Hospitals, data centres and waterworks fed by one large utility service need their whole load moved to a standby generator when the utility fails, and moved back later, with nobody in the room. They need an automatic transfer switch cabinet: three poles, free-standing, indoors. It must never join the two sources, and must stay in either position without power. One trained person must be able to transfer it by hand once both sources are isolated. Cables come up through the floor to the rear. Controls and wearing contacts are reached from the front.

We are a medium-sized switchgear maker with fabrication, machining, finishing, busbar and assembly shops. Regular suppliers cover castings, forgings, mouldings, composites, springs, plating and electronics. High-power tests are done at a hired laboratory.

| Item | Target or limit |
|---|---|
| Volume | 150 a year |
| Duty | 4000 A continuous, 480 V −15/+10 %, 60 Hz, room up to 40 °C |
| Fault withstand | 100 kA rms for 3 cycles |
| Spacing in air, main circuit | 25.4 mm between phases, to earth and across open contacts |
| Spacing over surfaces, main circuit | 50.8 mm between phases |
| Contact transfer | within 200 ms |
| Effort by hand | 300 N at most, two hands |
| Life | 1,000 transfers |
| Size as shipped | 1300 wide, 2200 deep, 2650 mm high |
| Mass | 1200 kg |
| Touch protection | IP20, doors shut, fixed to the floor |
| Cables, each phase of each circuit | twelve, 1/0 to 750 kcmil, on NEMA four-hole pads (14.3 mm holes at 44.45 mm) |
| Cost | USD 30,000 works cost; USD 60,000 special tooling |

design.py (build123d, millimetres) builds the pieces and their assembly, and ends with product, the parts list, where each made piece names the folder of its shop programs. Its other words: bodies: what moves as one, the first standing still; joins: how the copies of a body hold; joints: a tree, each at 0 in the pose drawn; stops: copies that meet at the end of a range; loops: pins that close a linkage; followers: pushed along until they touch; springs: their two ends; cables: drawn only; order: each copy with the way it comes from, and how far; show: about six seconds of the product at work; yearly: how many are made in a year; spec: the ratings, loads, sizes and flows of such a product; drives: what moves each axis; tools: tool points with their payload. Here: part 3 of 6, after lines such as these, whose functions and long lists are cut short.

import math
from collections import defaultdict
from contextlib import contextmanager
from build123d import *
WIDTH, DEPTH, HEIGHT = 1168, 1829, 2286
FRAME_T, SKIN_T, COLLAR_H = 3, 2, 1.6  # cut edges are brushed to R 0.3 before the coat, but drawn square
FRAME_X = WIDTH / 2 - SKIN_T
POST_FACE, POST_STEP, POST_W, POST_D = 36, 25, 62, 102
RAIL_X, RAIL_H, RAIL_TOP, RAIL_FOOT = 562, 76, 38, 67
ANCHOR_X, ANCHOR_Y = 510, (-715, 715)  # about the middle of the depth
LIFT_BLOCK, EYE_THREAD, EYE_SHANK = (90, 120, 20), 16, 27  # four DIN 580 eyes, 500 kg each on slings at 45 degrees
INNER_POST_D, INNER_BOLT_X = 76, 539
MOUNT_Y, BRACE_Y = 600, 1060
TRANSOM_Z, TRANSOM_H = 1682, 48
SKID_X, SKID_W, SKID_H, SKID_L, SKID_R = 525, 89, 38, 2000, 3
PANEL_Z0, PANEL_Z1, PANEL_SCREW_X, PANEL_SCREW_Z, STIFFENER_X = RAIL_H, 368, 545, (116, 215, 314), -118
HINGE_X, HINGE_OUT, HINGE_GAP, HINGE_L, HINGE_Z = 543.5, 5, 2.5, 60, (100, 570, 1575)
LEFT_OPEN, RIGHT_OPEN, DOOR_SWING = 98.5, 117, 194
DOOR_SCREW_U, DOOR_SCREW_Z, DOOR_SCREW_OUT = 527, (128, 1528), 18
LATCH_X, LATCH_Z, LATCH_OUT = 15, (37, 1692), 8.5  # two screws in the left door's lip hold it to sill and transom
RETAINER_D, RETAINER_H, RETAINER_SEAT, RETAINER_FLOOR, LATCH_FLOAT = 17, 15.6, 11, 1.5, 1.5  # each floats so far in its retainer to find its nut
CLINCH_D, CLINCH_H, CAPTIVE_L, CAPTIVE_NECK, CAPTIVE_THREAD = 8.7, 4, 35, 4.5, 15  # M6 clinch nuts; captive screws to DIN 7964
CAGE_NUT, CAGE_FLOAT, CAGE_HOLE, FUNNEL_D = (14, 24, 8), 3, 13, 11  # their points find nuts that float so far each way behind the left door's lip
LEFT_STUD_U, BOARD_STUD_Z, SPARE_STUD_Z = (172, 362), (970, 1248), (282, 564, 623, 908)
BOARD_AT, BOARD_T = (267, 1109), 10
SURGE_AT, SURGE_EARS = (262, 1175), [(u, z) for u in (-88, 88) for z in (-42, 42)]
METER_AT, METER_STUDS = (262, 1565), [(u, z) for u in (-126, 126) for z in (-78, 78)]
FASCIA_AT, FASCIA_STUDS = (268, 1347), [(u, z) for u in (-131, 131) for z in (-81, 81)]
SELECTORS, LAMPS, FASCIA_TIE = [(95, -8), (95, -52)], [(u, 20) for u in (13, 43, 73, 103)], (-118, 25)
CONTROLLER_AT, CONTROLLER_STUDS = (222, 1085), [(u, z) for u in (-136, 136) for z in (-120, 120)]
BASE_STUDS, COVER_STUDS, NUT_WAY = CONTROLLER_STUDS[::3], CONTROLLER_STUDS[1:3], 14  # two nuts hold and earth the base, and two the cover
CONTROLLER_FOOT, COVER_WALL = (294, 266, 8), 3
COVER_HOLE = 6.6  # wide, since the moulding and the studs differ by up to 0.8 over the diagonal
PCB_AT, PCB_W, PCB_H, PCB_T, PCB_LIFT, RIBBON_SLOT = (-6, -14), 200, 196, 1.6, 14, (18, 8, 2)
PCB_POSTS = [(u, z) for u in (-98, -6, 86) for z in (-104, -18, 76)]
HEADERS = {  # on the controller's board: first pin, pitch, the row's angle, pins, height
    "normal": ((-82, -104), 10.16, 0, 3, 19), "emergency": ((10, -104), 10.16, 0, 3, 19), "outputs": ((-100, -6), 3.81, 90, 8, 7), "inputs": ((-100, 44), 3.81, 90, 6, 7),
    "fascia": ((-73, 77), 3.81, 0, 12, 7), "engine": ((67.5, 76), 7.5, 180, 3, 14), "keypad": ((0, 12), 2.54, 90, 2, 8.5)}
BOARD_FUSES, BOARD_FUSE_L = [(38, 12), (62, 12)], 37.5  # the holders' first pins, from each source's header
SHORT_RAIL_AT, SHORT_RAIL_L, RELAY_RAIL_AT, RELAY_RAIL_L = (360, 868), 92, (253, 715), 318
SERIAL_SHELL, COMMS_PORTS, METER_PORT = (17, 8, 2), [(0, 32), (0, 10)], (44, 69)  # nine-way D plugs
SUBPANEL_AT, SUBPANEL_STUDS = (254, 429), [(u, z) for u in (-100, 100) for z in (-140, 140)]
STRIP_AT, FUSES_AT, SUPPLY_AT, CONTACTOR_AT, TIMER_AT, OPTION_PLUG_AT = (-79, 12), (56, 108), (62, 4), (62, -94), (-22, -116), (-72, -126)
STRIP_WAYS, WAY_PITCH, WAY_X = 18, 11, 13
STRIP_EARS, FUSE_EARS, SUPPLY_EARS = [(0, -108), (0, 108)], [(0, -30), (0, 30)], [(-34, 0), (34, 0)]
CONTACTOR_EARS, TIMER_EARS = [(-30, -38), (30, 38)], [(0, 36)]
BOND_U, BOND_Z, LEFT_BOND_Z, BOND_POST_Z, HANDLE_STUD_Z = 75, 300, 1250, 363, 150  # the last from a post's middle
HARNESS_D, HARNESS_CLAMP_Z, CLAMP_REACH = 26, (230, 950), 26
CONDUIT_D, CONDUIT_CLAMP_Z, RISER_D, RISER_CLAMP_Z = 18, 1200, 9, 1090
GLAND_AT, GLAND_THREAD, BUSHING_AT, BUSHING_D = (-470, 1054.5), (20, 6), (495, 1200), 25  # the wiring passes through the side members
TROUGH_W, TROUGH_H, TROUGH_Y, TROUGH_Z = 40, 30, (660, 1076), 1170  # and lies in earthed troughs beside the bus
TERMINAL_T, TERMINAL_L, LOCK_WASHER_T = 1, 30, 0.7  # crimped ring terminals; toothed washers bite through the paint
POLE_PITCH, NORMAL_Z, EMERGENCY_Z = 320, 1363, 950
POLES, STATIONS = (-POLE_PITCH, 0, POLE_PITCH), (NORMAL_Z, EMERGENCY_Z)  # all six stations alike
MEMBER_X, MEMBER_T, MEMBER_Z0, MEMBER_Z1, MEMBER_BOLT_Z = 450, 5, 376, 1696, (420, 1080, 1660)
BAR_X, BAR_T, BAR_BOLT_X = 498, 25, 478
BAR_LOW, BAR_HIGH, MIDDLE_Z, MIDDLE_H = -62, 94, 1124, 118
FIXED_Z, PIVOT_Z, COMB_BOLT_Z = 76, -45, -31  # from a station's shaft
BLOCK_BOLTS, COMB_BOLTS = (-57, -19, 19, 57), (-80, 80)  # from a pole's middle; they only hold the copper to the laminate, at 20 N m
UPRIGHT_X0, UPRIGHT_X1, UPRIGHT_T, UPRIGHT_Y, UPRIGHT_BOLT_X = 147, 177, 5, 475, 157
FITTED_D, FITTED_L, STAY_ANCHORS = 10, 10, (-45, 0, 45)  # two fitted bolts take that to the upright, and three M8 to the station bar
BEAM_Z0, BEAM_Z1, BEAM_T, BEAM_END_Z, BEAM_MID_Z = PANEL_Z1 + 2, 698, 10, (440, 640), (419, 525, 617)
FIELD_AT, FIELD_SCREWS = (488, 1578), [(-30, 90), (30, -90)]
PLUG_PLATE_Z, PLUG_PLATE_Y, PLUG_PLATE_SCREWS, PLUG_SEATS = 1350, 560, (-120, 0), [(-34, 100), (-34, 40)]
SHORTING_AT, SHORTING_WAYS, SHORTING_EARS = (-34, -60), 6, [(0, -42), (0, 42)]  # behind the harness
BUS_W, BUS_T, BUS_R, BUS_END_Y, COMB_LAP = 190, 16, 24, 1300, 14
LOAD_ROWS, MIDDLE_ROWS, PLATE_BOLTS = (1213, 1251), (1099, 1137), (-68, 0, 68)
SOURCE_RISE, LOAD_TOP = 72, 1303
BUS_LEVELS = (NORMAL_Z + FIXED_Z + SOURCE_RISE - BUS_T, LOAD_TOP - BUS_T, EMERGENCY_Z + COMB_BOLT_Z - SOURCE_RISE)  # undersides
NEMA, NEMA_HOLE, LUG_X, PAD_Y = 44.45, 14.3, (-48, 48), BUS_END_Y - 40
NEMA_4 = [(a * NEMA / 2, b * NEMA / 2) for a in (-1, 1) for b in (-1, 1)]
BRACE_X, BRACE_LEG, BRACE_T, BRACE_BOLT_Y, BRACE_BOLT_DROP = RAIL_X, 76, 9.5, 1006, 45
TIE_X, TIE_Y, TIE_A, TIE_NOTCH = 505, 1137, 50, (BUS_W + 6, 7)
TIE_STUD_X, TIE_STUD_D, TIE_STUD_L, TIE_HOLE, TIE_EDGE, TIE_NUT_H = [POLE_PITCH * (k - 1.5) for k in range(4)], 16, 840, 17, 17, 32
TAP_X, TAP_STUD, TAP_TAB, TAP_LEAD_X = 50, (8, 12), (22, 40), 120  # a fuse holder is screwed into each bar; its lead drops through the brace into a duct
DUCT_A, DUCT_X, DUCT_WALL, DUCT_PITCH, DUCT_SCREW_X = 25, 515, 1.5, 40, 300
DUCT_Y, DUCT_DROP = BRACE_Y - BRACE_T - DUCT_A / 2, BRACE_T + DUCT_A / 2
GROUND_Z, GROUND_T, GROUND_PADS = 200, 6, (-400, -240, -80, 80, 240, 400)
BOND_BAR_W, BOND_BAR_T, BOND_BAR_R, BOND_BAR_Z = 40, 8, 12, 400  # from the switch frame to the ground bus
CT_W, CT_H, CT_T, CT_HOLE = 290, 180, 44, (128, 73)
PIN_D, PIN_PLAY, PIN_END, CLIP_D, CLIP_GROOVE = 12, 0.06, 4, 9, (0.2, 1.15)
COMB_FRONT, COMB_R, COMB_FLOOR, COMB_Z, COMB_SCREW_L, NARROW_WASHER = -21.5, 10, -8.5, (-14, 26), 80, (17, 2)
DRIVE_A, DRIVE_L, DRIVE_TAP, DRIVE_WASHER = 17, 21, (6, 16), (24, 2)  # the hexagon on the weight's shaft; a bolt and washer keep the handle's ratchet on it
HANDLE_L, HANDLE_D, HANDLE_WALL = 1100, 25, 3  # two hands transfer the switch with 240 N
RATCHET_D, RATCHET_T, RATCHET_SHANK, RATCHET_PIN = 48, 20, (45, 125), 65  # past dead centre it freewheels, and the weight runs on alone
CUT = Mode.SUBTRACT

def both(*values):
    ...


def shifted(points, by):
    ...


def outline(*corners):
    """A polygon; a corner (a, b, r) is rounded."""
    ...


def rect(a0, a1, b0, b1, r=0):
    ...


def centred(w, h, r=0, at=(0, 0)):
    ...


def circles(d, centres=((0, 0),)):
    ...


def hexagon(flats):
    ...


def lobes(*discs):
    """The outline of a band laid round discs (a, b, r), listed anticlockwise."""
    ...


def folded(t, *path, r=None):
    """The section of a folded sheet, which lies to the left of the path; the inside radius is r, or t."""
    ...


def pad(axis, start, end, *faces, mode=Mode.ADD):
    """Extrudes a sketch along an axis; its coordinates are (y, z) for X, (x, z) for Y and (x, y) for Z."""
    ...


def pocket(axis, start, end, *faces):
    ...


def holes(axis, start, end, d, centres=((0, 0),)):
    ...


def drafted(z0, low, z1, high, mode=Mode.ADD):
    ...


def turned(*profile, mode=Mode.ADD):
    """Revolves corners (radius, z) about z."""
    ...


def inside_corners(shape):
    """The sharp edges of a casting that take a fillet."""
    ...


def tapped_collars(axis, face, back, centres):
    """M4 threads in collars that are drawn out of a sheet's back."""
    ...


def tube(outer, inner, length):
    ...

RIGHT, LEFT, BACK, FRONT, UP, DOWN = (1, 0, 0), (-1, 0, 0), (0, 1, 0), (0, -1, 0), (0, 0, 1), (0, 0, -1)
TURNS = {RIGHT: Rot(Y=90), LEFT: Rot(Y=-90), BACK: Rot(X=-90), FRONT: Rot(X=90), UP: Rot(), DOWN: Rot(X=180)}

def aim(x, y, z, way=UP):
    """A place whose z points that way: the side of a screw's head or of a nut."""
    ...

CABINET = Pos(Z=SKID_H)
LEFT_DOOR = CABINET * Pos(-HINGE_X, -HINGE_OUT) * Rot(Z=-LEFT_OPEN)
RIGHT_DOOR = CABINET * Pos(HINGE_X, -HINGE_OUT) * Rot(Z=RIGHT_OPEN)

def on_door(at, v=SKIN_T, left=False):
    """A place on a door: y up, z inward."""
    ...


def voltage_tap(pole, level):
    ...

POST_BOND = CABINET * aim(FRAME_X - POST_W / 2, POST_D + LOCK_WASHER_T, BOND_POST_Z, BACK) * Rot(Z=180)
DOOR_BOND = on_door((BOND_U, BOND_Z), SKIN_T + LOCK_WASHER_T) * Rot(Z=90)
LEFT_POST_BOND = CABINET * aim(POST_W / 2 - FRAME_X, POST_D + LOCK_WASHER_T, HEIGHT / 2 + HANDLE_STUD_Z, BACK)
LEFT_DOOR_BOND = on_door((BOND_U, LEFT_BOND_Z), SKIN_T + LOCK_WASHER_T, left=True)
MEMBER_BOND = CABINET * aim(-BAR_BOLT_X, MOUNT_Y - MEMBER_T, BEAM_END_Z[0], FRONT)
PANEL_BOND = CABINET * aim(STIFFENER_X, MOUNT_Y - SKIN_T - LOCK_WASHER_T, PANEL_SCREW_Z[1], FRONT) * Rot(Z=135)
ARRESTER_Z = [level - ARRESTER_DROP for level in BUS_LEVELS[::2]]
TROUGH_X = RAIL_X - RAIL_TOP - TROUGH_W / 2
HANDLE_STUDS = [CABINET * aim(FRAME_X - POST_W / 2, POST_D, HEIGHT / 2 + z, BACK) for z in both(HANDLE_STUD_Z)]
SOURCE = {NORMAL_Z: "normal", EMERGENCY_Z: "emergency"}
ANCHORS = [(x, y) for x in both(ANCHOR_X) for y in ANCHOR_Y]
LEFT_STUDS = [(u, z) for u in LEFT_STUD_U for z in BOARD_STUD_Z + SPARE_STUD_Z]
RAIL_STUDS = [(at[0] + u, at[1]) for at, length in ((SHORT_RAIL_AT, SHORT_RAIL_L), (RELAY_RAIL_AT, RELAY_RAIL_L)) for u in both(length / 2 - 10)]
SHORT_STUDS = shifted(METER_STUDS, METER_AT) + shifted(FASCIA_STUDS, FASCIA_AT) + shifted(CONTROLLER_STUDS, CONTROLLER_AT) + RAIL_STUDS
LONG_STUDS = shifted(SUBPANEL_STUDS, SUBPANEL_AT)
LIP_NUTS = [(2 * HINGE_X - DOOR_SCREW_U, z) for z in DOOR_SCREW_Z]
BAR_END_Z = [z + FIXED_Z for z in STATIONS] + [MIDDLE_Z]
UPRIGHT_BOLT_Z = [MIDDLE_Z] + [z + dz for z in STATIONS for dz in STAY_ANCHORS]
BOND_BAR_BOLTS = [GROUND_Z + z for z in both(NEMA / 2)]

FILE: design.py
# ---------------------------------------------------------------- controls
def make_surge_board():
    with BuildPart() as part:
        pad("Z", 0, BOARD_T, centred(220, 304, 2))
        holes("Z", 0, BOARD_T, 6.6, [(BOARD_AT[0] - u, z - BOARD_AT[1]) for u in LEFT_STUD_U for z in BOARD_STUD_Z])
        holes("Z", 0, BOARD_T, 4, shifted(SURGE_EARS, (BOARD_AT[0] - SURGE_AT[0], SURGE_AT[1] - BOARD_AT[1])))
    return part.part


def make_surge_protector():
    with BuildPart() as part:
        pad("Z", 0, 4, centred(192, 116, 8))
        pad("Z", 4, 95, centred(160, 116, 8))
        pad("Z", 95, 100, centred(166, 122, 8))
        lid_screws = [(x, y) for x in both(60) for y in both(47)]
        holes("Z", 97, 100, 9, lid_screws)
        pad("Z", 97, 99.5, *circles(7, lid_screws))
        pocket("Z", 98.5, 100, *[centred(7, 1.2, at=at) for at in lid_screws])
        pad("X", -104, -80, *circles(38, [(-10, 66)]))
        holes("X", -104, -90, 16, [(-10, 66)])
        holes("Z", 0, 4, 4.5, SURGE_EARS)
    return part.part


def make_meter_board():
    with BuildPart() as part:
        pad("Z", 0, 2, rect(-137, 163, -88, 88, 3))
        holes("Z", 0, 2, 5.5, METER_STUDS)
    return part.part


def make_power_meter():
    with BuildPart() as part:
        pad("Z", 0, 3, centred(272, 174, 3))
        pad("Z", 3, 34, centred(236, 170, 3))
        pad("Z", 3, 66, rect(-135, 108, -50, 40, 3))
        pad("Z", 34, 58, rect(-116, 100, -76, -50), rect(-116, 74, 40, 60))
        pad("Z", 34, 46, rect(-110, 74, 60, 78))
        pad("Z", 3, 40, rect(108, 135, -26, 22, 2))
        pad("Z", 66, 68.5, *circles(8, [(x, y) for x in (-127, 100) for y in (-42, 32)]))  # the lid's screws
        pocket("X", 131, 135, centred(36, 8, 2, (-2, 12)))  # display port
        holes("Z", 53, 58, 7, [(-104 + 16 * k, -64) for k in range(13)])
        holes("Z", 54, 58, 5, [(-108 + 10 * k, 50) for k in range(18)])
        pocket("Z", 40, 46, centred(*SERIAL_SHELL, METER_PORT))
        holes("Z", 0, 3, 5.5, METER_STUDS)
    return part.part


def make_fascia_plate():
    with BuildPart() as part:
        pad("Z", 0, SKIN_T, centred(280, 178, 3))
        holes("Z", 0, SKIN_T, 5.5, FASCIA_STUDS)
        holes("Z", 0, SKIN_T, 22.5, SELECTORS)  # 22 mm holes, IEC 60947-5-1
        holes("Z", 0, SKIN_T, 10, LAMPS)
    return part.part


def selector_body(tiers):
    with BuildPart() as part:
        pad("Z", -10, 0, *circles(22))
        pad("Z", 0, 14, centred(30, 30, 3))
        pad("Z", 14, 14 + 18 * tiers, centred(24, 28, 1))
        for k in range(1, tiers):
            pocket("Z", 13 + 18 * k, 15 + 18 * k, *[centred(24, 6, at=(0, y)) for y in both(12)])
        holes("Z", -10, 10, 12.1)
    return part.part


def make_selector_body():
    return selector_body(3)


def make_test_selector_body():
    return selector_body(5)


def make_selector_knob():
    with BuildPart() as part:
        turned((0, -14), (10, -14), (10, -10), (6, -10), (6, 10), (0, 10))
        pad("Z", -28, -14, centred(6, 19, 2))
    return part.part


def make_selector_ring():
    return tube(29, 22, 7)


def make_pilot_lamp():
    with BuildPart() as part:
        pad("Z", 0, 7, centred(13, 13, 1))
        turned((0, -8), (4.5, -8, 3), (4.5, -4.5), (5.4, -SKIN_T - 0.1), (4.9, -SKIN_T - 0.1), (4.9, 0), (0, 0))  # snap-in lens
    return part.part


def make_controller_base():
    with BuildPart() as part:
        pad("Z", 0, SKIN_T, centred(*CONTROLLER_FOOT))
        holes("Z", 0, SKIN_T, 5.5, CONTROLLER_STUDS)
        holes("Z", 0, SKIN_T, 7.1, PCB_POSTS)
        pocket("Z", 0, SKIN_T, centred(*RIBBON_SLOT))  # for the keypad's ribbon
    return part.part


def make_controller_board():
    with BuildPart() as part:
        pad("Z", 0, PCB_T, centred(PCB_W, PCB_H, 3, PCB_AT))
        holes("Z", 0, PCB_T, 4.3, PCB_POSTS)
        holes("Z", 0, PCB_T, 3.2, [(x, y + BOARD_FUSE_L / 2) for source in SOURCE.values() for x, y in shifted(BOARD_FUSES, HEADERS[source][0])])
        pocket("Z", 0, PCB_T, centred(*RIBBON_SLOT))
    return part.part

def cover_body(inset):
    """The cover's three drafted steps, that much inside its skin."""
    d, main, step = 2 * inset, PCB_AT, (-12, 20)
    with BuildPart() as part:
        for at, r, (z0, w0, h0), (z1, w1, h1) in ((main, 10, (0, 242, 230), (82, 228, 222)), (main, 9, (70, 220, 217), (102, 216, 214)), (step, 8, (0, 196, 214), (72, 184, 204))):
            with BuildPart() as tier:
                drafted(z0, centred(w0 - d, h0 - d, r - inset, at), z1 - inset, centred(w1 - d, h1 - d, r - inset, at))
                fillet(tier.edges().group_by(Axis.Z)[-1], COVER_WALL + 1 - inset)
    return part.part


def harness_ways():
    """Open toward the base, so that the cover goes on over the wires."""
    with BuildPart() as part:
        for at, w, h in (((-70, -129), 60, 34), ((-77, 129), 30, 26)):
            drafted(0, centred(w, 26, at=at), h, centred(w - 5, 22, at=at))
    return part.part


def make_controller_cover():
    with BuildPart() as part:
        pad("Z", 0, COVER_WALL, centred(*CONTROLLER_FOOT))
        add(cover_body(0))
        fillet(inside_corners(part.part), 1)
        drafted(0, centred(16, 2.6, at=(112, PCB_AT[1])), 70, centred(7, 1.3, at=(107.5, PCB_AT[1])))  # rib
        add([cover_body(COVER_WALL), harness_ways()], mode=CUT)
        holes("Z", 0, COVER_WALL, COVER_HOLE, COVER_STUDS)
        holes("Z", 0, COVER_WALL, NUT_WAY, BASE_STUDS)
    return part.part


def make_keypad():
    with BuildPart() as part:
        pad("Z", 0, 5, centred(110, 150, 4))
        pocket("Z", 4, 5, centred(84, 34, 2, (0, -42)))
        pad("Z", 5, 6, *[centred(20, 16, 3, (x, y)) for x in (-30, 0, 30) for y in (10, 42)])
    return part.part


def din_rail(length):
    """Hat rail 35 x 7.5, EN 60715."""
    with BuildPart() as part:
        pad("X", -length / 2, length / 2, folded(1, (-17.5, 6.5), (-13.5, 6.5), (-13.5, 0), (13.5, 0), (13.5, 6.5), (17.5, 6.5), r=0.5))
        count = int((length - 40) / 25)
        pocket("Z", 0, 1, *[centred(15, 5.3, 2.65, (25 * (k - (count - 1) / 2), 0)) for k in range(count)])
        holes("Z", 0, 1, 5.3, [(x, 0) for x in both(length / 2 - 10)])
    return part.part


def make_short_rail():
    return din_rail(SHORT_RAIL_L)


def make_relay_rail():
    return din_rail(RELAY_RAIL_L)


def din_foot(width):
    """Two catches for an EN 60715 rail whose lips' front face lies at z = 0."""
    for side in (-1, 1):
        pad("X", -width / 2, width / 2, outline(*[(side * y, z) for y, z in ((17.65, 0), (17.65, -1.15), (16.4, -1.15), (17.9, -4.5), (21, -4.5), (21, 0))]))


def make_comms_module():
    with BuildPart() as part:
        pad("X", -22, 22, outline((-45, 0), (45, 0), (45, 42), (-28, 42), (-28, 30), (-45, 30)))
        pocket("Z", 36, 42, *[centred(*SERIAL_SHELL, at) for at in COMMS_PORTS])
        din_foot(44)
        pocket("Z", 22, 30, centred(34, 9, at=(0, -37)))
    return part.part


def make_serial_plug():
    with BuildPart() as part:
        pad("Z", -6, 0, centred(*SERIAL_SHELL))
        pad("Y", -7.5, 7.5, outline((-16, 0), (16, 0), (16, 10, 1), (11, 11), (11, 26, 4), (7, 36, 2), (-7, 36, 2), (-11, 26, 4), (-11, 11), (-16, 10, 1)))
        holes("Z", 26, 36, 5)
    return part.part


def make_comms_plug():
    with BuildPart() as part:
        pad("Z", -8, 0, centred(34, 9))
        pad("Z", 0, 24, centred(42, 16, 1))
        holes("Z", 18, 24, 4, [(7.5 * k, 0) for k in range(-2, 3)])
    return part.part


RELAY_BLADES = [(x, y) for x in both(5) for y in (8.9, 4.3, -1.7)] + [(x, -8.9) for x in both(7.1)]  # eight-blade relay base


def make_relay_socket():
    with BuildPart() as part:
        pad("X", -19, 19, outline((-40, 0), (40, 0), (40, 18), (30, 18), (30, 26), (-30, 26), (-30, 18), (-40, 18)))
        din_foot(38)
        pocket("Z", 18, 26, *[centred(5.2, 0.5, at=b) for b in RELAY_BLADES])
        for y, top in ((24, 26), (35, 18)):
            holes("Z", top - 4, top, 6.5, [(x, side * y) for x in both(9) for side in (-1, 1)])
    return part.part


def make_relay():
    with BuildPart() as part:
        pad("Z", 0, 50, centred(35, 30, 2))
        chamfer(part.edges().group_by(Axis.Z)[-1], 1)
        pad("Z", -6.4, 0, *[centred(5, 0.5, at=b) for b in RELAY_BLADES])
    return part.part


def make_subpanel():
    seats = shifted(STRIP_EARS, STRIP_AT) + shifted(FUSE_EARS, FUSES_AT) + shifted(SUPPLY_EARS, SUPPLY_AT) + shifted(CONTACTOR_EARS, CONTACTOR_AT) + shifted(TIMER_EARS, TIMER_AT)
    with BuildPart() as part:
        pad("Y", -150, 150, folded(SKIN_T, (114, -13), (114, 0), (-114, 0), (-114, -13)))
        holes("Z", -SKIN_T, 0, 5.5, SUBPANEL_STUDS)
        tapped_collars("Z", 0, -SKIN_T, seats + [OPTION_PLUG_AT])
    return part.part


def way_at(k, ways=STRIP_WAYS):
    """Along a terminal strip: its ways, counted from the top."""
    return WAY_PITCH * ((ways - 1) / 2 - k)


def terminal_strip(ways, ears):
    with BuildPart() as part:
        pad("Z", 0, 8, centred(40, ways * WAY_PITCH + 30, 2))
        pad("Z", 8, 26, centred(40, ways * WAY_PITCH + 4))
        pocket("Z", 14, 26, *[centred(14, 8.5, at=(x, way_at(k, ways))) for x in both(WAY_X) for k in range(ways)])
        holes("Z", 0, 8, 4.5, ears)
    return part.part


def make_terminal_strip():
    return terminal_strip(STRIP_WAYS, STRIP_EARS)


def make_shorting_block():
    with BuildPart() as part:
        add(terminal_strip(SHORTING_WAYS, SHORTING_EARS))
        pad("Z", 26, 28, centred(9, SHORTING_WAYS * WAY_PITCH))
        holes("Z", 20, 28, 3.5, [(0, way_at(k, SHORTING_WAYS)) for k in range(SHORTING_WAYS)])
    return part.part


def make_tap_fuse_holder():
    reach, rise = TAP_TAB
    with BuildPart() as part:
        shank(*TAP_STUD)
        pad("Z", 0, 8, hexagon(22))
        turned((0, 8), (10, 8), (10, 48), (12, 48), (12, 60, 2), (0, 60))
        pad("X", 0, reach, *circles(8, [(0, rise)]))
        holes("X", reach - 8, reach, 4, [(0, rise)])
    return part.part


def make_fuse_holder():
    with BuildPart() as part:
        pad("Z", 0, 8, centred(54, 72, 2))
        for x in (-18, 0, 18):
            pad("X", x - 8.5, x + 8.5, outline((-24, 8), (24, 8), (24, 34), (16, 34), (16, 48, 3), (-16, 48, 3), (-16, 34), (-24, 34)))
        holes("Z", 0, 8, 4.5, FUSE_EARS)
    return part.part


def make_control_transformer():
    with BuildPart() as part:
        pad("Z", 0, 8, centred(80, 26, 3))
        pad("Z", 8, 54, centred(57, 24))
        pad("Y", -23, 23, centred(37, 30, 6, (0, 31)))
        holes("Z", 0, 8, 4.5, SUPPLY_EARS)
    return part.part


def make_coil_contactor():
    with BuildPart() as part:
        pad("Z", 0, 8, outline((-40, -44), (20, -44), (20, -31), (40, -31), (40, 44), (-40, 44)))
        pad("X", -40, 40, outline((-31, 8), (31, 8), (31, 60), (18, 60), (18, 76), (-18, 76), (-18, 60), (-31, 60)))
        pocket("Z", 40, 76, centred(1.5, 62))
        pocket("Z", 74, 76, *[centred(24, 8, 1, (x, 0)) for x in both(20)])  # armature windows
        for side in (-1, 1):
            pocket("X", *sorted((side * 38.5, side * 40)), rect(-24, 24, 16, 50, 2))
        holes("Z", 54, 60, 7, [(x, y) for x in both(9, 20, 31) for y in both(24.5)])
        holes("Z", 0, 8, 4.5, CONTACTOR_EARS)
    return part.part


def make_pulse_timer():
    with BuildPart() as part:
        pad("Z", 0, 8, rect(-18, 18, -28, 42, 2))
        pad("Z", 8, 52, centred(36, 56, 2))
        pad("Z", 52, 58, *circles(18, [(0, 12)]))
        holes("Z", 0, 8, 4.5, TIMER_EARS)
    return part.part


def make_harness_plug():
    with BuildPart() as part:
        pad("Z", 0, 24, centred(36, 44, 2))
        pad("Z", 0, 27, centred(42, 8, 1))
        holes("Z", 8, 27, 9)
        holes("Z", 0, 8, 4.5)
    return part.part


def make_small_plug():
    with BuildPart() as part:
        pad("Z", 0, 14, centred(32, 18, 2))
        holes("Z", 8, 14, 9)
        holes("Z", 0, 8, 4.5)
    return part.part


def make_field_plate():
    with BuildPart() as part:
        pad("Z", 0, 5, centred(76, 232, 3))
        holes("Z", 0, 5, 6.6, FIELD_SCREWS)
        holes("Z", 0, 5, 4, STRIP_EARS)
    return part.part


def make_plug_plate():
    with BuildPart() as part:
        pad("Z", -135, 135, folded(SKIN_T, (-60, 0), (0, 0), (0, 28)))
        holes("X", -SKIN_T, 0, 6.6, [(MOUNT_Y - 24 - PLUG_PLATE_Y, z) for z in PLUG_PLATE_SCREWS])
        tapped_collars("Y", 0, SKIN_T, PLUG_SEATS + shifted(SHORTING_EARS, SHORTING_AT))
    return part.part


def tie_mount(side):
    with BuildPart() as part:
        pad("Z", 0, 2, centred(side, side, 2))
        drafted(2, centred(side - 10, side - 10), 6, centred(11, 11))
        pocket("X", -side, side, rect(-2.5, 2.5, 2.5, 4.5))
    return part.part


def make_tie_mount():
    return tie_mount(28)


def make_large_tie_mount():
    return tie_mount(50)


def cable_clamp(d):
    eye = (-CLAMP_REACH, d / 2 + 1)
    with BuildPart() as part:
        pad("Y", -8, 8, *circles(d + 2, [eye]))
        pad("Z", 0, 2, outline((1 - CLAMP_REACH, -8), (8, -8, 4), (8, 8, 4), (1 - CLAMP_REACH, 8)))
        holes("Y", -8, 8, d, [eye])
        holes("Z", 0, 2, 6.6)
    return part.part


def ring_terminal(d):
    with BuildPart() as part:
        pad("Z", 0, TERMINAL_T, lobes((0, 0, 0.9 * d), (TERMINAL_L - 14, 0, 2.5)))
        pad("X", TERMINAL_L - 14, TERMINAL_L, *circles(6, [(0, 3.2)]))
        holes("X", TERMINAL_L - 10, TERMINAL_L, 4, [(0, 3.2)])
        holes("Z", 0, TERMINAL_T, d + 0.4)
    return part.part


def make_maintenance_handle():
    """It stands up to the right from the weight's shaft, and is worked in short strokes in front of the rods."""
    with BuildPart() as part:
        pad("X", RATCHET_SHANK[0], HANDLE_L, *circles(HANDLE_D))
        holes("X", RATCHET_SHANK[0], HANDLE_L, HANDLE_D - 2 * HANDLE_WALL)
        holes("Z", *both(HANDLE_D), 5, [(RATCHET_PIN, 0)])
        holes("Z", *both(HANDLE_D), 7, [(2 * HANDLE_STUD_Z, 0)])
    return part.part


def make_ratchet_head():
    with BuildPart() as part:
        pad("Z", *both(RATCHET_T / 2), *circles(RATCHET_D))
        pad("X", 0, RATCHET_SHANK[0], centred(HANDLE_D, RATCHET_T))
        pad("X", *RATCHET_SHANK, *circles(HANDLE_D - 2 * HANDLE_WALL - 0.3))
        pocket("Z", *both(RATCHET_T), hexagon(DRIVE_A + 0.1))
        holes("Z", *both(RATCHET_T), 5, [(RATCHET_PIN, 0)])
    return part.part


def make_snap_bushing():
    r = BUSHING_D / 2
    with BuildPart() as part:
        turned((r - 2, -MEMBER_T - 4), (r - 0.6, -MEMBER_T - 4), (r + 0.4, -MEMBER_T - 0.1), (r - 0.1, -MEMBER_T - 0.1), (r - 0.1, 0), (r + 2, 0), (r + 2, 2, 1), (r - 2, 2, 1))
        for slit in (centred(2 * BUSHING_D, 3), centred(3, 2 * BUSHING_D)):
            pocket("Z", -MEMBER_T - 4, 0, slit)
    return part.part


def make_conduit_gland():
    with BuildPart() as part:
        shank(*GLAND_THREAD)
        pad("Z", 0, 6, hexagon(27))
        turned((0, 6), (13, 6), (13, 28, 3), (0, 28))
        holes("Z", 8, 28, CONDUIT_D)
        holes("Z", -GLAND_THREAD[1], 8, 14)
    return part.part


def make_hole_plug():
    with BuildPart() as part:
        turned((0, 0), (8.4, 0), (8.4, -7), (9, -7), (9.9, -SKIN_T - 0.1), (9.4, -SKIN_T - 0.1), (9.4, 0), (11.5, 0), (11.5, 1.5, 1), (0, 1.5))
        for slit in (centred(24, 4), centred(4, 24)):
            pocket("Z", -7, 0, slit)
    return part.part


# ---------------------------------------------------------------- standard parts
HEX = {4: (7, 2.8, 3.2), 5: (8, 3.5, 4.7), 6: (10, 4, 5.2), 8: (13, 5.3, 6.8), 10: (16, 6.4, 8.4), 12: (18, 7.5, 10.8)}  # flats, head, nut
CONICAL = {8: (18, 2), 10: (23, 2.5)}  # captive conical washers, pressed flat
SERRATED = {5: (11.8, 1), 8: (17.9, 1.2), 10: (21.8, 1.5)}  # flanges whose teeth bite through paint


def shank(d, length):
    turned((0, -length), (d / 2 - 0.5, -length), (d / 2, 0.5 - length), (d / 2, 0), (0, 0))


def hex_bolt(d, length, washer=None):
    across, under = washer or (0, 0)
    with BuildPart() as part:
        shank(d, length - under)
        if washer:
            pad("Z", 0, under, *circles(across))
        pad("Z", under, under + HEX[d][1], hexagon(HEX[d][0]))
    return part.part


def flange_bolt(d, length):
    return hex_bolt(d, length + SERRATED[d][1], SERRATED[d])


def make_fitted_bolt():  # ISO 7379
    with BuildPart() as part:
        shank(8, FITTED_L + 13)
        pad("Z", -FITTED_L, 0, *circles(FITTED_D - 0.03))
        pad("Z", 0, 7, *circles(16))
        pocket("Z", 3, 7, hexagon(5))
    return part.part


def hex_nut(d, height=None, washer=False):
    across, under = CONICAL[d] if washer else (0, 0)
    with BuildPart() as part:
        pad("Z", under, under + (height or HEX[d][2]), hexagon(HEX[d][0]))
        if washer:
            pad("Z", 0, under, *circles(across))
        holes("Z", 0, 20, d)
    return part.part


def cap_screw(d, length):
    head, key = {5: (8.5, 4), 6: (10, 5), 8: (13, 6), 10: (16, 8)}[d]
    with BuildPart() as part:
        shank(d, length)
        pad("Z", 0, d, *circles(head))
        pocket("Z", 0.45 * d, d, hexagon(key))
    return part.part


def make_comb_screw():
    across, under = NARROW_WASHER
    with BuildPart() as part:
        add(Pos(Z=under) * cap_screw(10, COMB_SCREW_L))
        pad("Z", 0, under, *circles(across))
    return part.part


def pan_screw(d, length):
    head = {4: 3.1, 6: 4.6}[d]
    with BuildPart() as part:
        shank(d, length)
        turned((0, 0), (d, 0), (d, 0.45 * head), (0.6 * d, head), (0, head))
        pocket("Z", head / 2, head, centred(d, d / 5))
        pocket("Z", head / 2, head, centred(d / 5, d))
    return part.part


def sunk_screw(d, length):
    with BuildPart() as part:
        shank(d, length)
        turned((0, -0.62 * d), (d / 2, -0.62 * d), (1.12 * d, 0), (0, 0))
        pocket("Z", -0.44 * d, 0, hexagon({6: 4, 8: 5, 10: 6, 12: 8}[d]))
    return part.part


def set_screw(d, length):
    with BuildPart() as part:
        shank(d, length)
        pocket("Z", -0.6 * d, 0, hexagon(d / 2))
    return part.part


def stud(d, length):
    with BuildPart() as part:
        turned((0, 0), (d / 2, 0), (d / 2, length - 0.6), (d / 2 - 0.6, length), (0, length))
    return part.part


def threaded_rod(d, length):
    with BuildPart() as part:
        shank(d, length)
    return part.part


def thumb_screw(length):
    with BuildPart() as part:
        shank(6, length)
        turned((0, 0), (8, 0), (8, 9, 2), (0, 9))
        pocket("Z", 7, 9, centred(16, 1.6))
    return part.part


def make_door_screw():
    """Its neck turns freely in the nut that keeps it, so that its head can draw the door tight."""
    with BuildPart() as part:
        add(thumb_screw(CAPTIVE_L))
        turned((CAPTIVE_NECK / 2, CAPTIVE_THREAD - CAPTIVE_L), (3, CAPTIVE_THREAD - CAPTIVE_L), (3, 0), (CAPTIVE_NECK / 2, 0), mode=CUT)
        turned((1, -CAPTIVE_L), (4, -CAPTIVE_L), (4, 3 - CAPTIVE_L), mode=CUT)  # cone point
    return part.part


def make_nut_cage():
    w, h, t = CAGE_NUT[0] + 2 * CAGE_FLOAT, CAGE_NUT[1] + 2 * CAGE_FLOAT, CAGE_NUT[2] + 0.3
    with BuildPart() as part:
        pad("Z", 0, 1, centred(w + 2, h + 26, 2))
        pad("Z", 0, t + 1, centred(w + 2, h + 2))
        pocket("Z", 0, t, centred(w, h))
        holes("Z", t, t + 1, CAGE_HOLE)
    return part.part


def make_floating_nut():
    with BuildPart() as part:
        pad("Z", 0, CAGE_NUT[2], centred(*CAGE_NUT[:2]))
        turned((0, 0), (FUNNEL_D / 2, 0), (3, FUNNEL_D / 2 - 3), (3, CAGE_NUT[2]), (0, CAGE_NUT[2]), mode=CUT)
    return part.part


def make_latch_screw():
    return pan_screw(6, 12)


def make_latch_retainer():
    bore, room, rim = 3 + LATCH_FLOAT, 6 + LATCH_FLOAT, RETAINER_H - 1
    with BuildPart() as part:
        turned((bore, -1.8), (RETAINER_SEAT / 2, -1.8), (RETAINER_SEAT / 2, 0), (RETAINER_D / 2, 0), (RETAINER_D / 2, RETAINER_H, 1), (3.2, RETAINER_H),
               (3.2, rim), (room, rim), (room, RETAINER_FLOOR), (bore, RETAINER_FLOOR))
    return part.part


def make_lock_nut():
    with BuildPart() as part:
        add(hex_nut(6))
        turned((3, HEX[6][2]), (4.7, HEX[6][2]), (4, 7), (3, 7))
    return part.part


def flange_nut(d):
    with BuildPart() as part:
        add([hex_nut(d, d), tube(SERRATED[d][0], d, SERRATED[d][1])])
    return part.part


def make_wing_nut():
    with BuildPart() as part:
        turned((0, 0), (6, 0), (4.8, 7.8), (0, 7.8))
        pad("Y", -1.2, 1.2, *[outline(*[(side * x, z) for x, z in ((4, 2.8), (5.5, 2.8), (11.4, 7.2), (15, 13.8), (10.2, 15.6), (4, 7.8))]) for side in (-1, 1)])
        holes("Z", 0, 7.8, 6)
    return part.part


def make_insulated_screw():
    with BuildPart() as part:
        shank(6, 16)
        turned((0, 0), (7.5, 0), (7.5, 16, 1), (0, 16))
        pocket("Z", 9, 16, hexagon(5))
    return part.part


def make_clinch_nut():
    with BuildPart() as part:
        turned((3, -0.9), (CLINCH_D / 2, -0.9), (CLINCH_D / 2, 0), (5.5, 0), (5.5, CLINCH_H), (3, CLINCH_H))
    return part.part


def make_e_clip():
    with BuildPart() as part:
        pad("Z", 0, 1.1, *circles(18.5))
        holes("Z", 0, 1.1, CLIP_D)
        pocket("Z", 0, 1.1, rect(0, 10, -3.8, 3.8))
    return part.part


def make_lifting_eye():  # DIN 580
    with BuildPart() as part:
        shank(EYE_THREAD, EYE_SHANK)
        turned((0, 0), (17.5, 0), (17.5, 5), (11, 13), (0, 13))
        with Locations(aim(0, 0, 32, FRONT)):
            Torus(24.5, 7)
    return part.part


def make_coach_screw():
    with BuildPart() as part:
        shank(12, 35)
        pad("Z", 0, 2.5, *circles(28))
        pad("Z", 2.5, 10, hexagon(HEX[12][0]))
    return part.part


# ---------------------------------------------------------------- where each copy goes, in the order of assembly
PLACES, BODIES = defaultdict(list), defaultdict(list, frame=[])
JOINS, JOINTS, STOPS, LOOPS, FOLLOWERS, SPRINGS, CABLES, ORDER = ([] for _ in range(8))
benches = [ORDER]


def spot(frame, *at):
    return [round(v, 3) for v in (frame * Pos(*at) if at else frame).position]


def heading(frame, way=UP):
    return [round(v, 6) for v in (frame * Pos(*way)).position - frame.position]


def fit(piece, places, way=None, travel=80, body="frame", path=None, **more):
    """Adds copies of a piece as a step of the order; without a way, each comes along its own z."""
    names, steps = [], defaultdict(list)
    for place in places if isinstance(places, list) else [places]:
        PLACES[piece].append(place)
        names.append(f"{piece}-{len(PLACES[piece])}")
        steps[tuple(way or heading(place))].append(names[-1])
    BODIES[body] += names
    benches[-1] += [{"put": put, "path": path} if path else {"put": put, "from": list(w), "travel": travel, **more} for w, put in steps.items()]
    return names


def as_one_unit():
    """The last two steps are the two parts of bought units."""
    moving = benches[-1].pop()
    benches[-1][-1]["put"] += moving["put"]


@contextmanager
def group(name, way=None, travel=300, path=None):
    benches.append([])
    yield
    steps = benches.pop()
    benches[-1] += [{"group": name, "steps": steps}, {"put": ["@" + name], **({"path": path} if path else {"from": list(way), "travel": travel})}]


def join(how, copies, others):
    """Joins each copy to its own other, or all to a single one."""
    JOINS.extend([a, others[k * len(others) // len(copies)], how] for k, a in enumerate(copies))


def joint(name, kind, on, at, axis, span=None, **more):
    JOINTS.append({"name": name, "type": kind, "on": on, "moves": name, "at": at, "axis": list(axis), **({"range": span} if span else {}), **more})


def cab(x, y, z, way=UP):
    return CABINET * aim(x, y, z, way)


def at_holes(frame, centres, z=0, way=UP):
    return [frame * aim(a, b, z, way) for a, b in centres]


def bolted(d, length, heads, grip, bolt="Bolt", nut="Washer nut"):
    fit(f"{bolt} M{d}x{length}", heads, travel=length + 5)
    fit(f"{nut} M{d}", [h * aim(0, 0, -grip, DOWN) for h in heads], travel=length - grip + 5)


def bolted_to_posts(y, heights, way, grip, bolt="Brace bolt", nut="Washer nut M10", travel=60, sides=(-1, 1)):
    """The nuts go in through the open side of the inner posts."""
    for side in sides:
        heads = [cab(side * INNER_BOLT_X, y, z, way) for z in heights]
        fit(bolt, heads)
        fit(nut, [h * aim(0, 0, -grip, DOWN) for h in heads], path=[[0, -30 * way[1], 0], [-side * travel, 0, 0]])


def bonded_to_posts(y, heights, way, grip):
    """An earth joint: its faces are masked from the coat and greased, and bolt and nut are serrated."""
    bolted_to_posts(y, heights, way, grip, "Flange bolt M10x25", "Flange nut M10", 100)


def studded(name, piece, place, fasteners, way=UP, travel=200, body="frame"):
    """Studs and nuts go into the loose, bare sheet, and are masked for its coat."""
    with group(name, way, travel):
        sheet = fit(piece, place, body=body)
        for fastener, seats in fasteners.items():
            for seat in seats:
                pressed = fit(fastener, seat, heading(seat, UP if fastener == "Clinch nut" else DOWN), 40, body)
                join("press", pressed, sheet)
    return sheet


def earth_stud(terminal, t):
    return {"Earth stud": [terminal * Pos(Z=-LOCK_WASHER_T - t)]}


DOOR_FASTENERS = {
    "left door": earth_stud(LEFT_DOOR_BOND, SKIN_T) | {"Stud M6x35": [on_door(at, 0, left=True) for at in LEFT_STUDS]},
    "right door": earth_stud(DOOR_BOND, SKIN_T) | {
        "Stud M5x16": [on_door(at, 0) for at in SHORT_STUDS if at not in RAIL_STUDS],
        "Stud M5x8": [on_door(at, 0) for at in RAIL_STUDS],
        "Stud M5x25": [on_door(at, 0) for at in LONG_STUDS],
        "Clinch nut": [on_door((DOOR_SCREW_U, z)) for z in DOOR_SCREW_Z]}}


def build_frame():
    middle = CABINET * Pos(0, DEPTH / 2, HEIGHT / 2)
    same, turned_round, over_x, over_y = (middle * r * Pos(0, -DEPTH / 2, -HEIGHT / 2) for r in (Rot(), Rot(Z=180), Rot(X=180), Rot(Y=180)))
    rail, sill = Pos(RAIL_X, DEPTH / 2), Pos(0, POST_STEP)
    channels = fit("Floor channel", [cab(0, y, FRAME_T) for y in (MOUNT_Y, BRACE_Y)])
    rails = fit("Side rail", same * rail, RIGHT) + fit("Side rail", turned_round * rail, LEFT)
    corner = Pos(FRAME_X, 0, HEIGHT / 2)
    latch_nuts = [{"Clinch nut": [cab(LATCH_X, POST_STEP + FRAME_T, z, BACK)]} for z in LATCH_Z]
    posts = studded("right post", "Corner post", same * corner, earth_stud(POST_BOND, FRAME_T) | {"Stud M6x35": [s * Pos(Z=-FRAME_T) for s in HANDLE_STUDS]})
    posts += fit("Corner post", over_x * corner, UP, 200)
    posts += studded("left post", "Corner post", over_y * corner, earth_stud(LEFT_POST_BOND, FRAME_T))
    posts += fit("Corner post", turned_round * corner, UP, 200)
    sills = studded("front sill", "Sill", same * sill, latch_nuts[0]) + fit("Sill", turned_round * sill, UP, 200)
    inner = []
    for piece, y in (("Switch post", MOUNT_Y), ("Brace post", BRACE_Y)):
        inner.append(fit(piece, [cab(0, y + INNER_POST_D / 2, 0) * Rot(Z=a) * Pos(RAIL_X, 0) for a in (0, 180)], UP, 200))
    top_rails = fit("Side rail", [over_x * rail, over_y * rail], UP, 200)
    top_sills = fit("Sill", [over_y * sill, over_x * sill], UP, 200)
    transom = studded("transom", "Transom", cab(0, POST_STEP, TRANSOM_Z), latch_nuts[1], FRONT, 80)
    for side, way, top_rail, ends in ((1, LEFT, top_rails[0], posts[:2]), (-1, RIGHT, top_rails[1], posts[2:])):
        blocks = fit("Lifting block", [cab(side * ANCHOR_X, DEPTH / 2 + y, HEIGHT - FRAME_T) * Rot(Z=180 * (y < 0)) for y in ANCHOR_Y], way, 120)
        join("weld", blocks, [top_rail])
        join("weld", blocks, ends)
    for pair in (rails, top_rails):  # MIG welds
        for members in (posts, *inner):
            join("weld", members, pair)
    troughs = fit("Wire trough", cab(TROUGH_X, 0, TROUGH_Z), LEFT) + fit("Wire trough", cab(-TROUGH_X, 0, TROUGH_Z), RIGHT)
    for members in inner:
        join("weld", troughs, members)
    for front, rear in (sills, top_sills):
        join("weld", posts[::2], [front])
        join("weld", posts[1::2], [rear])
    join("weld", posts[::2], transom)
    for channel in channels:
        join("weld", rails, [channel])
    for name, door, side, post, opened in (("left door", LEFT_DOOR, -1, posts[2], LEFT_OPEN), ("right door", RIGHT_DOOR, 1, posts[0], RIGHT_OPEN)):
        hand = Rot(Y=90 - 90 * side)
        fixed = fit("Hinge frame leaf", [cab(side * HINGE_X, -HINGE_OUT, z) * hand for z in HINGE_Z], FRONT)
        moving = fit("Hinge door leaf", [door * Pos(Z=z) * hand for z in HINGE_Z], FRONT, body=name)
        as_one_unit()
        join("weld", fixed, [post])
        join("weld", moving, studded(name, name.capitalize(), door, DOOR_FASTENERS[name], heading(door, (-side, 0, 0)), 80, name))
        stop, first = (transom[0], {}) if side < 0 else ("Left door-1", {"after": {"left door": -LEFT_OPEN}})  # the right door shuts on the left one's lip
        joint(name, "hinge", "frame", spot(door, 0, 0, HINGE_Z[1]), (0, 0, side), [-opened, DOOR_SWING - opened], holds_by="hand", **first)
        STOPS.append({"joint": name, "at": -opened, "between": [name.capitalize() + "-1", stop]})
    cages = [on_door(at, POST_STEP, left=True) for at in LIP_NUTS]
    join("weld", fit("Nut cage", cages, body="left door"), ["Left door-1"])  # spot welds; the nuts are masked from the coat
    fit("Floating nut", cages, body="left door")
    as_one_unit()
    fit("Skid", [Pos(0, DEPTH / 2) * Rot(Z=a) * Pos(SKID_X, 0) for a in (0, 180)], FRONT, SKID_L)
    fit("Coach screw", [cab(x, DEPTH / 2 + y, FRAME_T) for x, y in ANCHORS], travel=150)


def build_switch_frame():
    face, grip = MOUNT_Y - MEMBER_T, MEMBER_T + BAR_T
    fit("Left side member", cab(-MEMBER_X, MOUNT_Y, 0), FRONT)
    fit("Right side member", cab(MEMBER_X, MOUNT_Y, 0), FRONT)
    bonded_to_posts(face, MEMBER_BOLT_Z, FRONT, MEMBER_T + FRAME_T)
    fit("Station bar", cab(0, MOUNT_Y, NORMAL_Z), BACK)
    fit("Lower station bar", cab(0, MOUNT_Y, EMERGENCY_Z), BACK)
    fit("Middle bar", cab(0, MOUNT_Y, MIDDLE_Z), path=[[0, 30, 0], [0, 0, -20], [0, 120, 0]])
    bolted(10, 45, [cab(x, face, z, FRONT) for x in both(BAR_BOLT_X) for z in BAR_END_Z], grip)
    fit("Operator beam", cab(0, MOUNT_Y, 0), BACK)
    fit("Bond bar", cab(BAR_BOLT_X, MOUNT_Y + BEAM_T, 0), BACK)  # bar, beam and side members meet on bare, greased faces
    fit("Ring terminal M10", MEMBER_BOND)
    fit("Flange bolt M10x30", [MEMBER_BOND * Pos(Z=TERMINAL_T), cab(-BAR_BOLT_X, face, BEAM_END_Z[1], FRONT)])
    fit("Flange bolt M10x40", [cab(BAR_BOLT_X, face, z, FRONT) for z in BEAM_END_Z])
    fit("Washer nut M10", [cab(x, MOUNT_Y + BEAM_T + bar, z, BACK) for x, bar in zip(both(BAR_BOLT_X), (0, BOND_BAR_T)) for z in BEAM_END_Z], travel=25)
    fit("Left upright", cab(-UPRIGHT_X1, MOUNT_Y, 0), FRONT)
    fit("Right upright", cab(UPRIGHT_X1, MOUNT_Y, 0), FRONT)
    on_uprights = lambda heights: [cab(x, MOUNT_Y - UPRIGHT_T, z, FRONT) for x in both(UPRIGHT_BOLT_X) for z in heights]
    bolted(8, 40, on_uprights(UPRIGHT_BOLT_Z), UPRIGHT_T + BAR_T)
    bolted(8, 25, on_uprights(BEAM_MID_Z), UPRIGHT_T + BEAM_T, "Flange bolt", "Flange nut")  # serrated, on bare patches of the beam: the uprights' earth
    fit("Cross panel", cab(0, MOUNT_Y - SKIN_T, PANEL_Z0), FRONT)
    fit("Panel stiffener", cab(STIFFENER_X, MOUNT_Y, PANEL_Z0), BACK)
    fit("Pan screw M6x8", [cab(x, MOUNT_Y - SKIN_T, z, FRONT) for x in (STIFFENER_X, *both(PANEL_SCREW_X)) for z in PANEL_SCREW_Z if (x, z) != (STIFFENER_X, PANEL_SCREW_Z[1])])
    build_earth_terminal(PANEL_BOND, fastener="Pan screw M6x8")


def build_bus_tie():
    (normal, load, emergency), back = BUS_LEVELS, TIE_A - TIE_NOTCH[1]
    over, under = lambda level: cab(0, TIE_Y, level + BUS_T) * Rot(Y=180), lambda level: cab(0, TIE_Y, level)
    nuts = lambda rail, travel: fit("Tie nut", [rail * aim(x, 0, -back, DOWN) for x in TIE_STUD_X], travel=travel)
    fit("Slotted tie rail", over(load), UP, 20)
    fit("Slotted tie rail", under(load), DOWN, 20)
    fit("Tie stud", [cab(x, TIE_Y, (normal + BUS_T + emergency + TIE_STUD_L) / 2) for x in TIE_STUD_X], travel=600)
    nuts(over(load), 270)
    nuts(under(load), 500)
    for rail, way in ((over(normal), UP), (under(emergency), DOWN)):
        fit("Tie rail", rail, way, 110)
        nuts(rail, 50)

def build_bus():
    face, rear = MOUNT_Y - BUS_T, BRACE_Y + INNER_POST_D
    fit("Load bar", [cab(x, MOUNT_Y, LOAD_TOP) for x in POLES], path=[[0, 0, -5], [0, -800, 0]])
    fit("Bus brace", [cab(0, BRACE_Y, z) for z in BUS_LEVELS], FRONT)
    bolted_to_posts(BRACE_Y - BRACE_T, [z - BRACE_BOLT_DROP for z in BUS_LEVELS], FRONT, BRACE_T + FRAME_T)
    fit("Ground bus", cab(0, rear, GROUND_Z), BACK)
    bonded_to_posts(rear + GROUND_T, [GROUND_Z], BACK, GROUND_T + FRAME_T)
    fit("Flange bolt M10x30", [cab(BAR_BOLT_X, rear + GROUND_T, z, BACK) for z in BOND_BAR_BOLTS])
    fit("Washer nut M10", [cab(BAR_BOLT_X, rear - BOND_BAR_T, z, FRONT) for z in BOND_BAR_BOLTS], path=[[0, -30, 0], [-40, 0, 0]])
    fit("Source bar", [cab(x, face, NORMAL_Z + FIXED_Z) for x in POLES], FRONT, 800)
    fit("Lower source bar", [cab(x, face, EMERGENCY_Z + COMB_BOLT_Z) * Rot(Y=180) for x in POLES], FRONT, 800)
    fit("Load plate", [cab(x, face, MIDDLE_Z) for x in POLES], FRONT)
    for rows, behind, length in ((MIDDLE_ROWS, BAR_T, 60), (LOAD_ROWS, BUS_T, 50)):
        fit("Load nut plate", [cab(x, MOUNT_Y + behind, sum(rows) / 2, BACK) for x in POLES])
        fit(f"Sunk screw M12x{length}", [cab(pole + x, face, z, FRONT) for pole in POLES for x in PLATE_BOLTS for z in rows])
    for row, dz in ((BLOCK_BOLTS, FIXED_Z), (COMB_BOLTS, COMB_BOLT_Z)):
        fit("Washer bolt M10x40", [cab(pole + x, MOUNT_Y + BAR_T, z + dz, BACK) for z in STATIONS for pole in POLES for x in row], travel=150)
    fit("Brace bolt", [cab(pole, BRACE_BOLT_Y, level - BRACE_T, DOWN) for pole in POLES for level in BUS_LEVELS], travel=40)
    fit("Tap fuse holder", [voltage_tap(pole, level) for pole in POLES for level in BUS_LEVELS], travel=30)
    bolted_to_posts(BRACE_Y, ARRESTER_Z, FRONT, FRAME_T, "Surge arrester", "Flange nut M10", sides=[-1])  # on bare patches
    ducts = [cab(0, BRACE_Y - BRACE_T, level - DUCT_DROP, FRONT) for level in BUS_LEVELS]
    fit("Wiring duct", ducts, path=[[0, 0, -25], [0, -100, 0]])
    fit("Pan screw M4x10", [duct * Pos(x, 0, DUCT_WALL) for duct in ducts for x in both(DUCT_SCREW_X)], path=[[0, -40, 0], [0, 0, -90]])
    centre = LOAD_TOP - BUS_T / 2
    fit("Current transformer", [cab(x, BRACE_Y + CT_T, centre, FRONT) for x in POLES], BACK, 300)
    bolted(8, 65, [cab(pole + x, BRACE_Y + CT_T, centre - CT_HOLE[1], BACK) for pole in POLES for x in both(CT_HOLE[0])], CT_T + BRACE_T)
    build_bus_tie()
    lugs = [cab(pole + x, PAD_Y, z + BUS_T) for z in BUS_LEVELS for pole in POLES for x in LUG_X]
    fit("Cable lug", lugs, BACK, 200)
    fit("Lug nut plate", [cab(pole, PAD_Y, z, DOWN) for z in BUS_LEVELS for pole in POLES], travel=25)
    fit("Washer bolt M12x50", [p for lug in lugs for p in at_holes(lug, NEMA_4, 16)], travel=55)


def clipped_pin(piece, frame, grip, body, enters=RIGHT):
    fit(piece, frame * TURNS[enters], travel=2 * grip + 10, body=body)
    for side, way in ((1, RIGHT), (-1, LEFT)):
        clip = frame * aim(side * (grip + 0.22), 0, 0, way)
        fit("Pin clip", clip, heading(clip, LEFT), 16, body)


def station_name(z, pole):
    return f"{SOURCE[z]} {'ABC'[POLES.index(pole)]}"
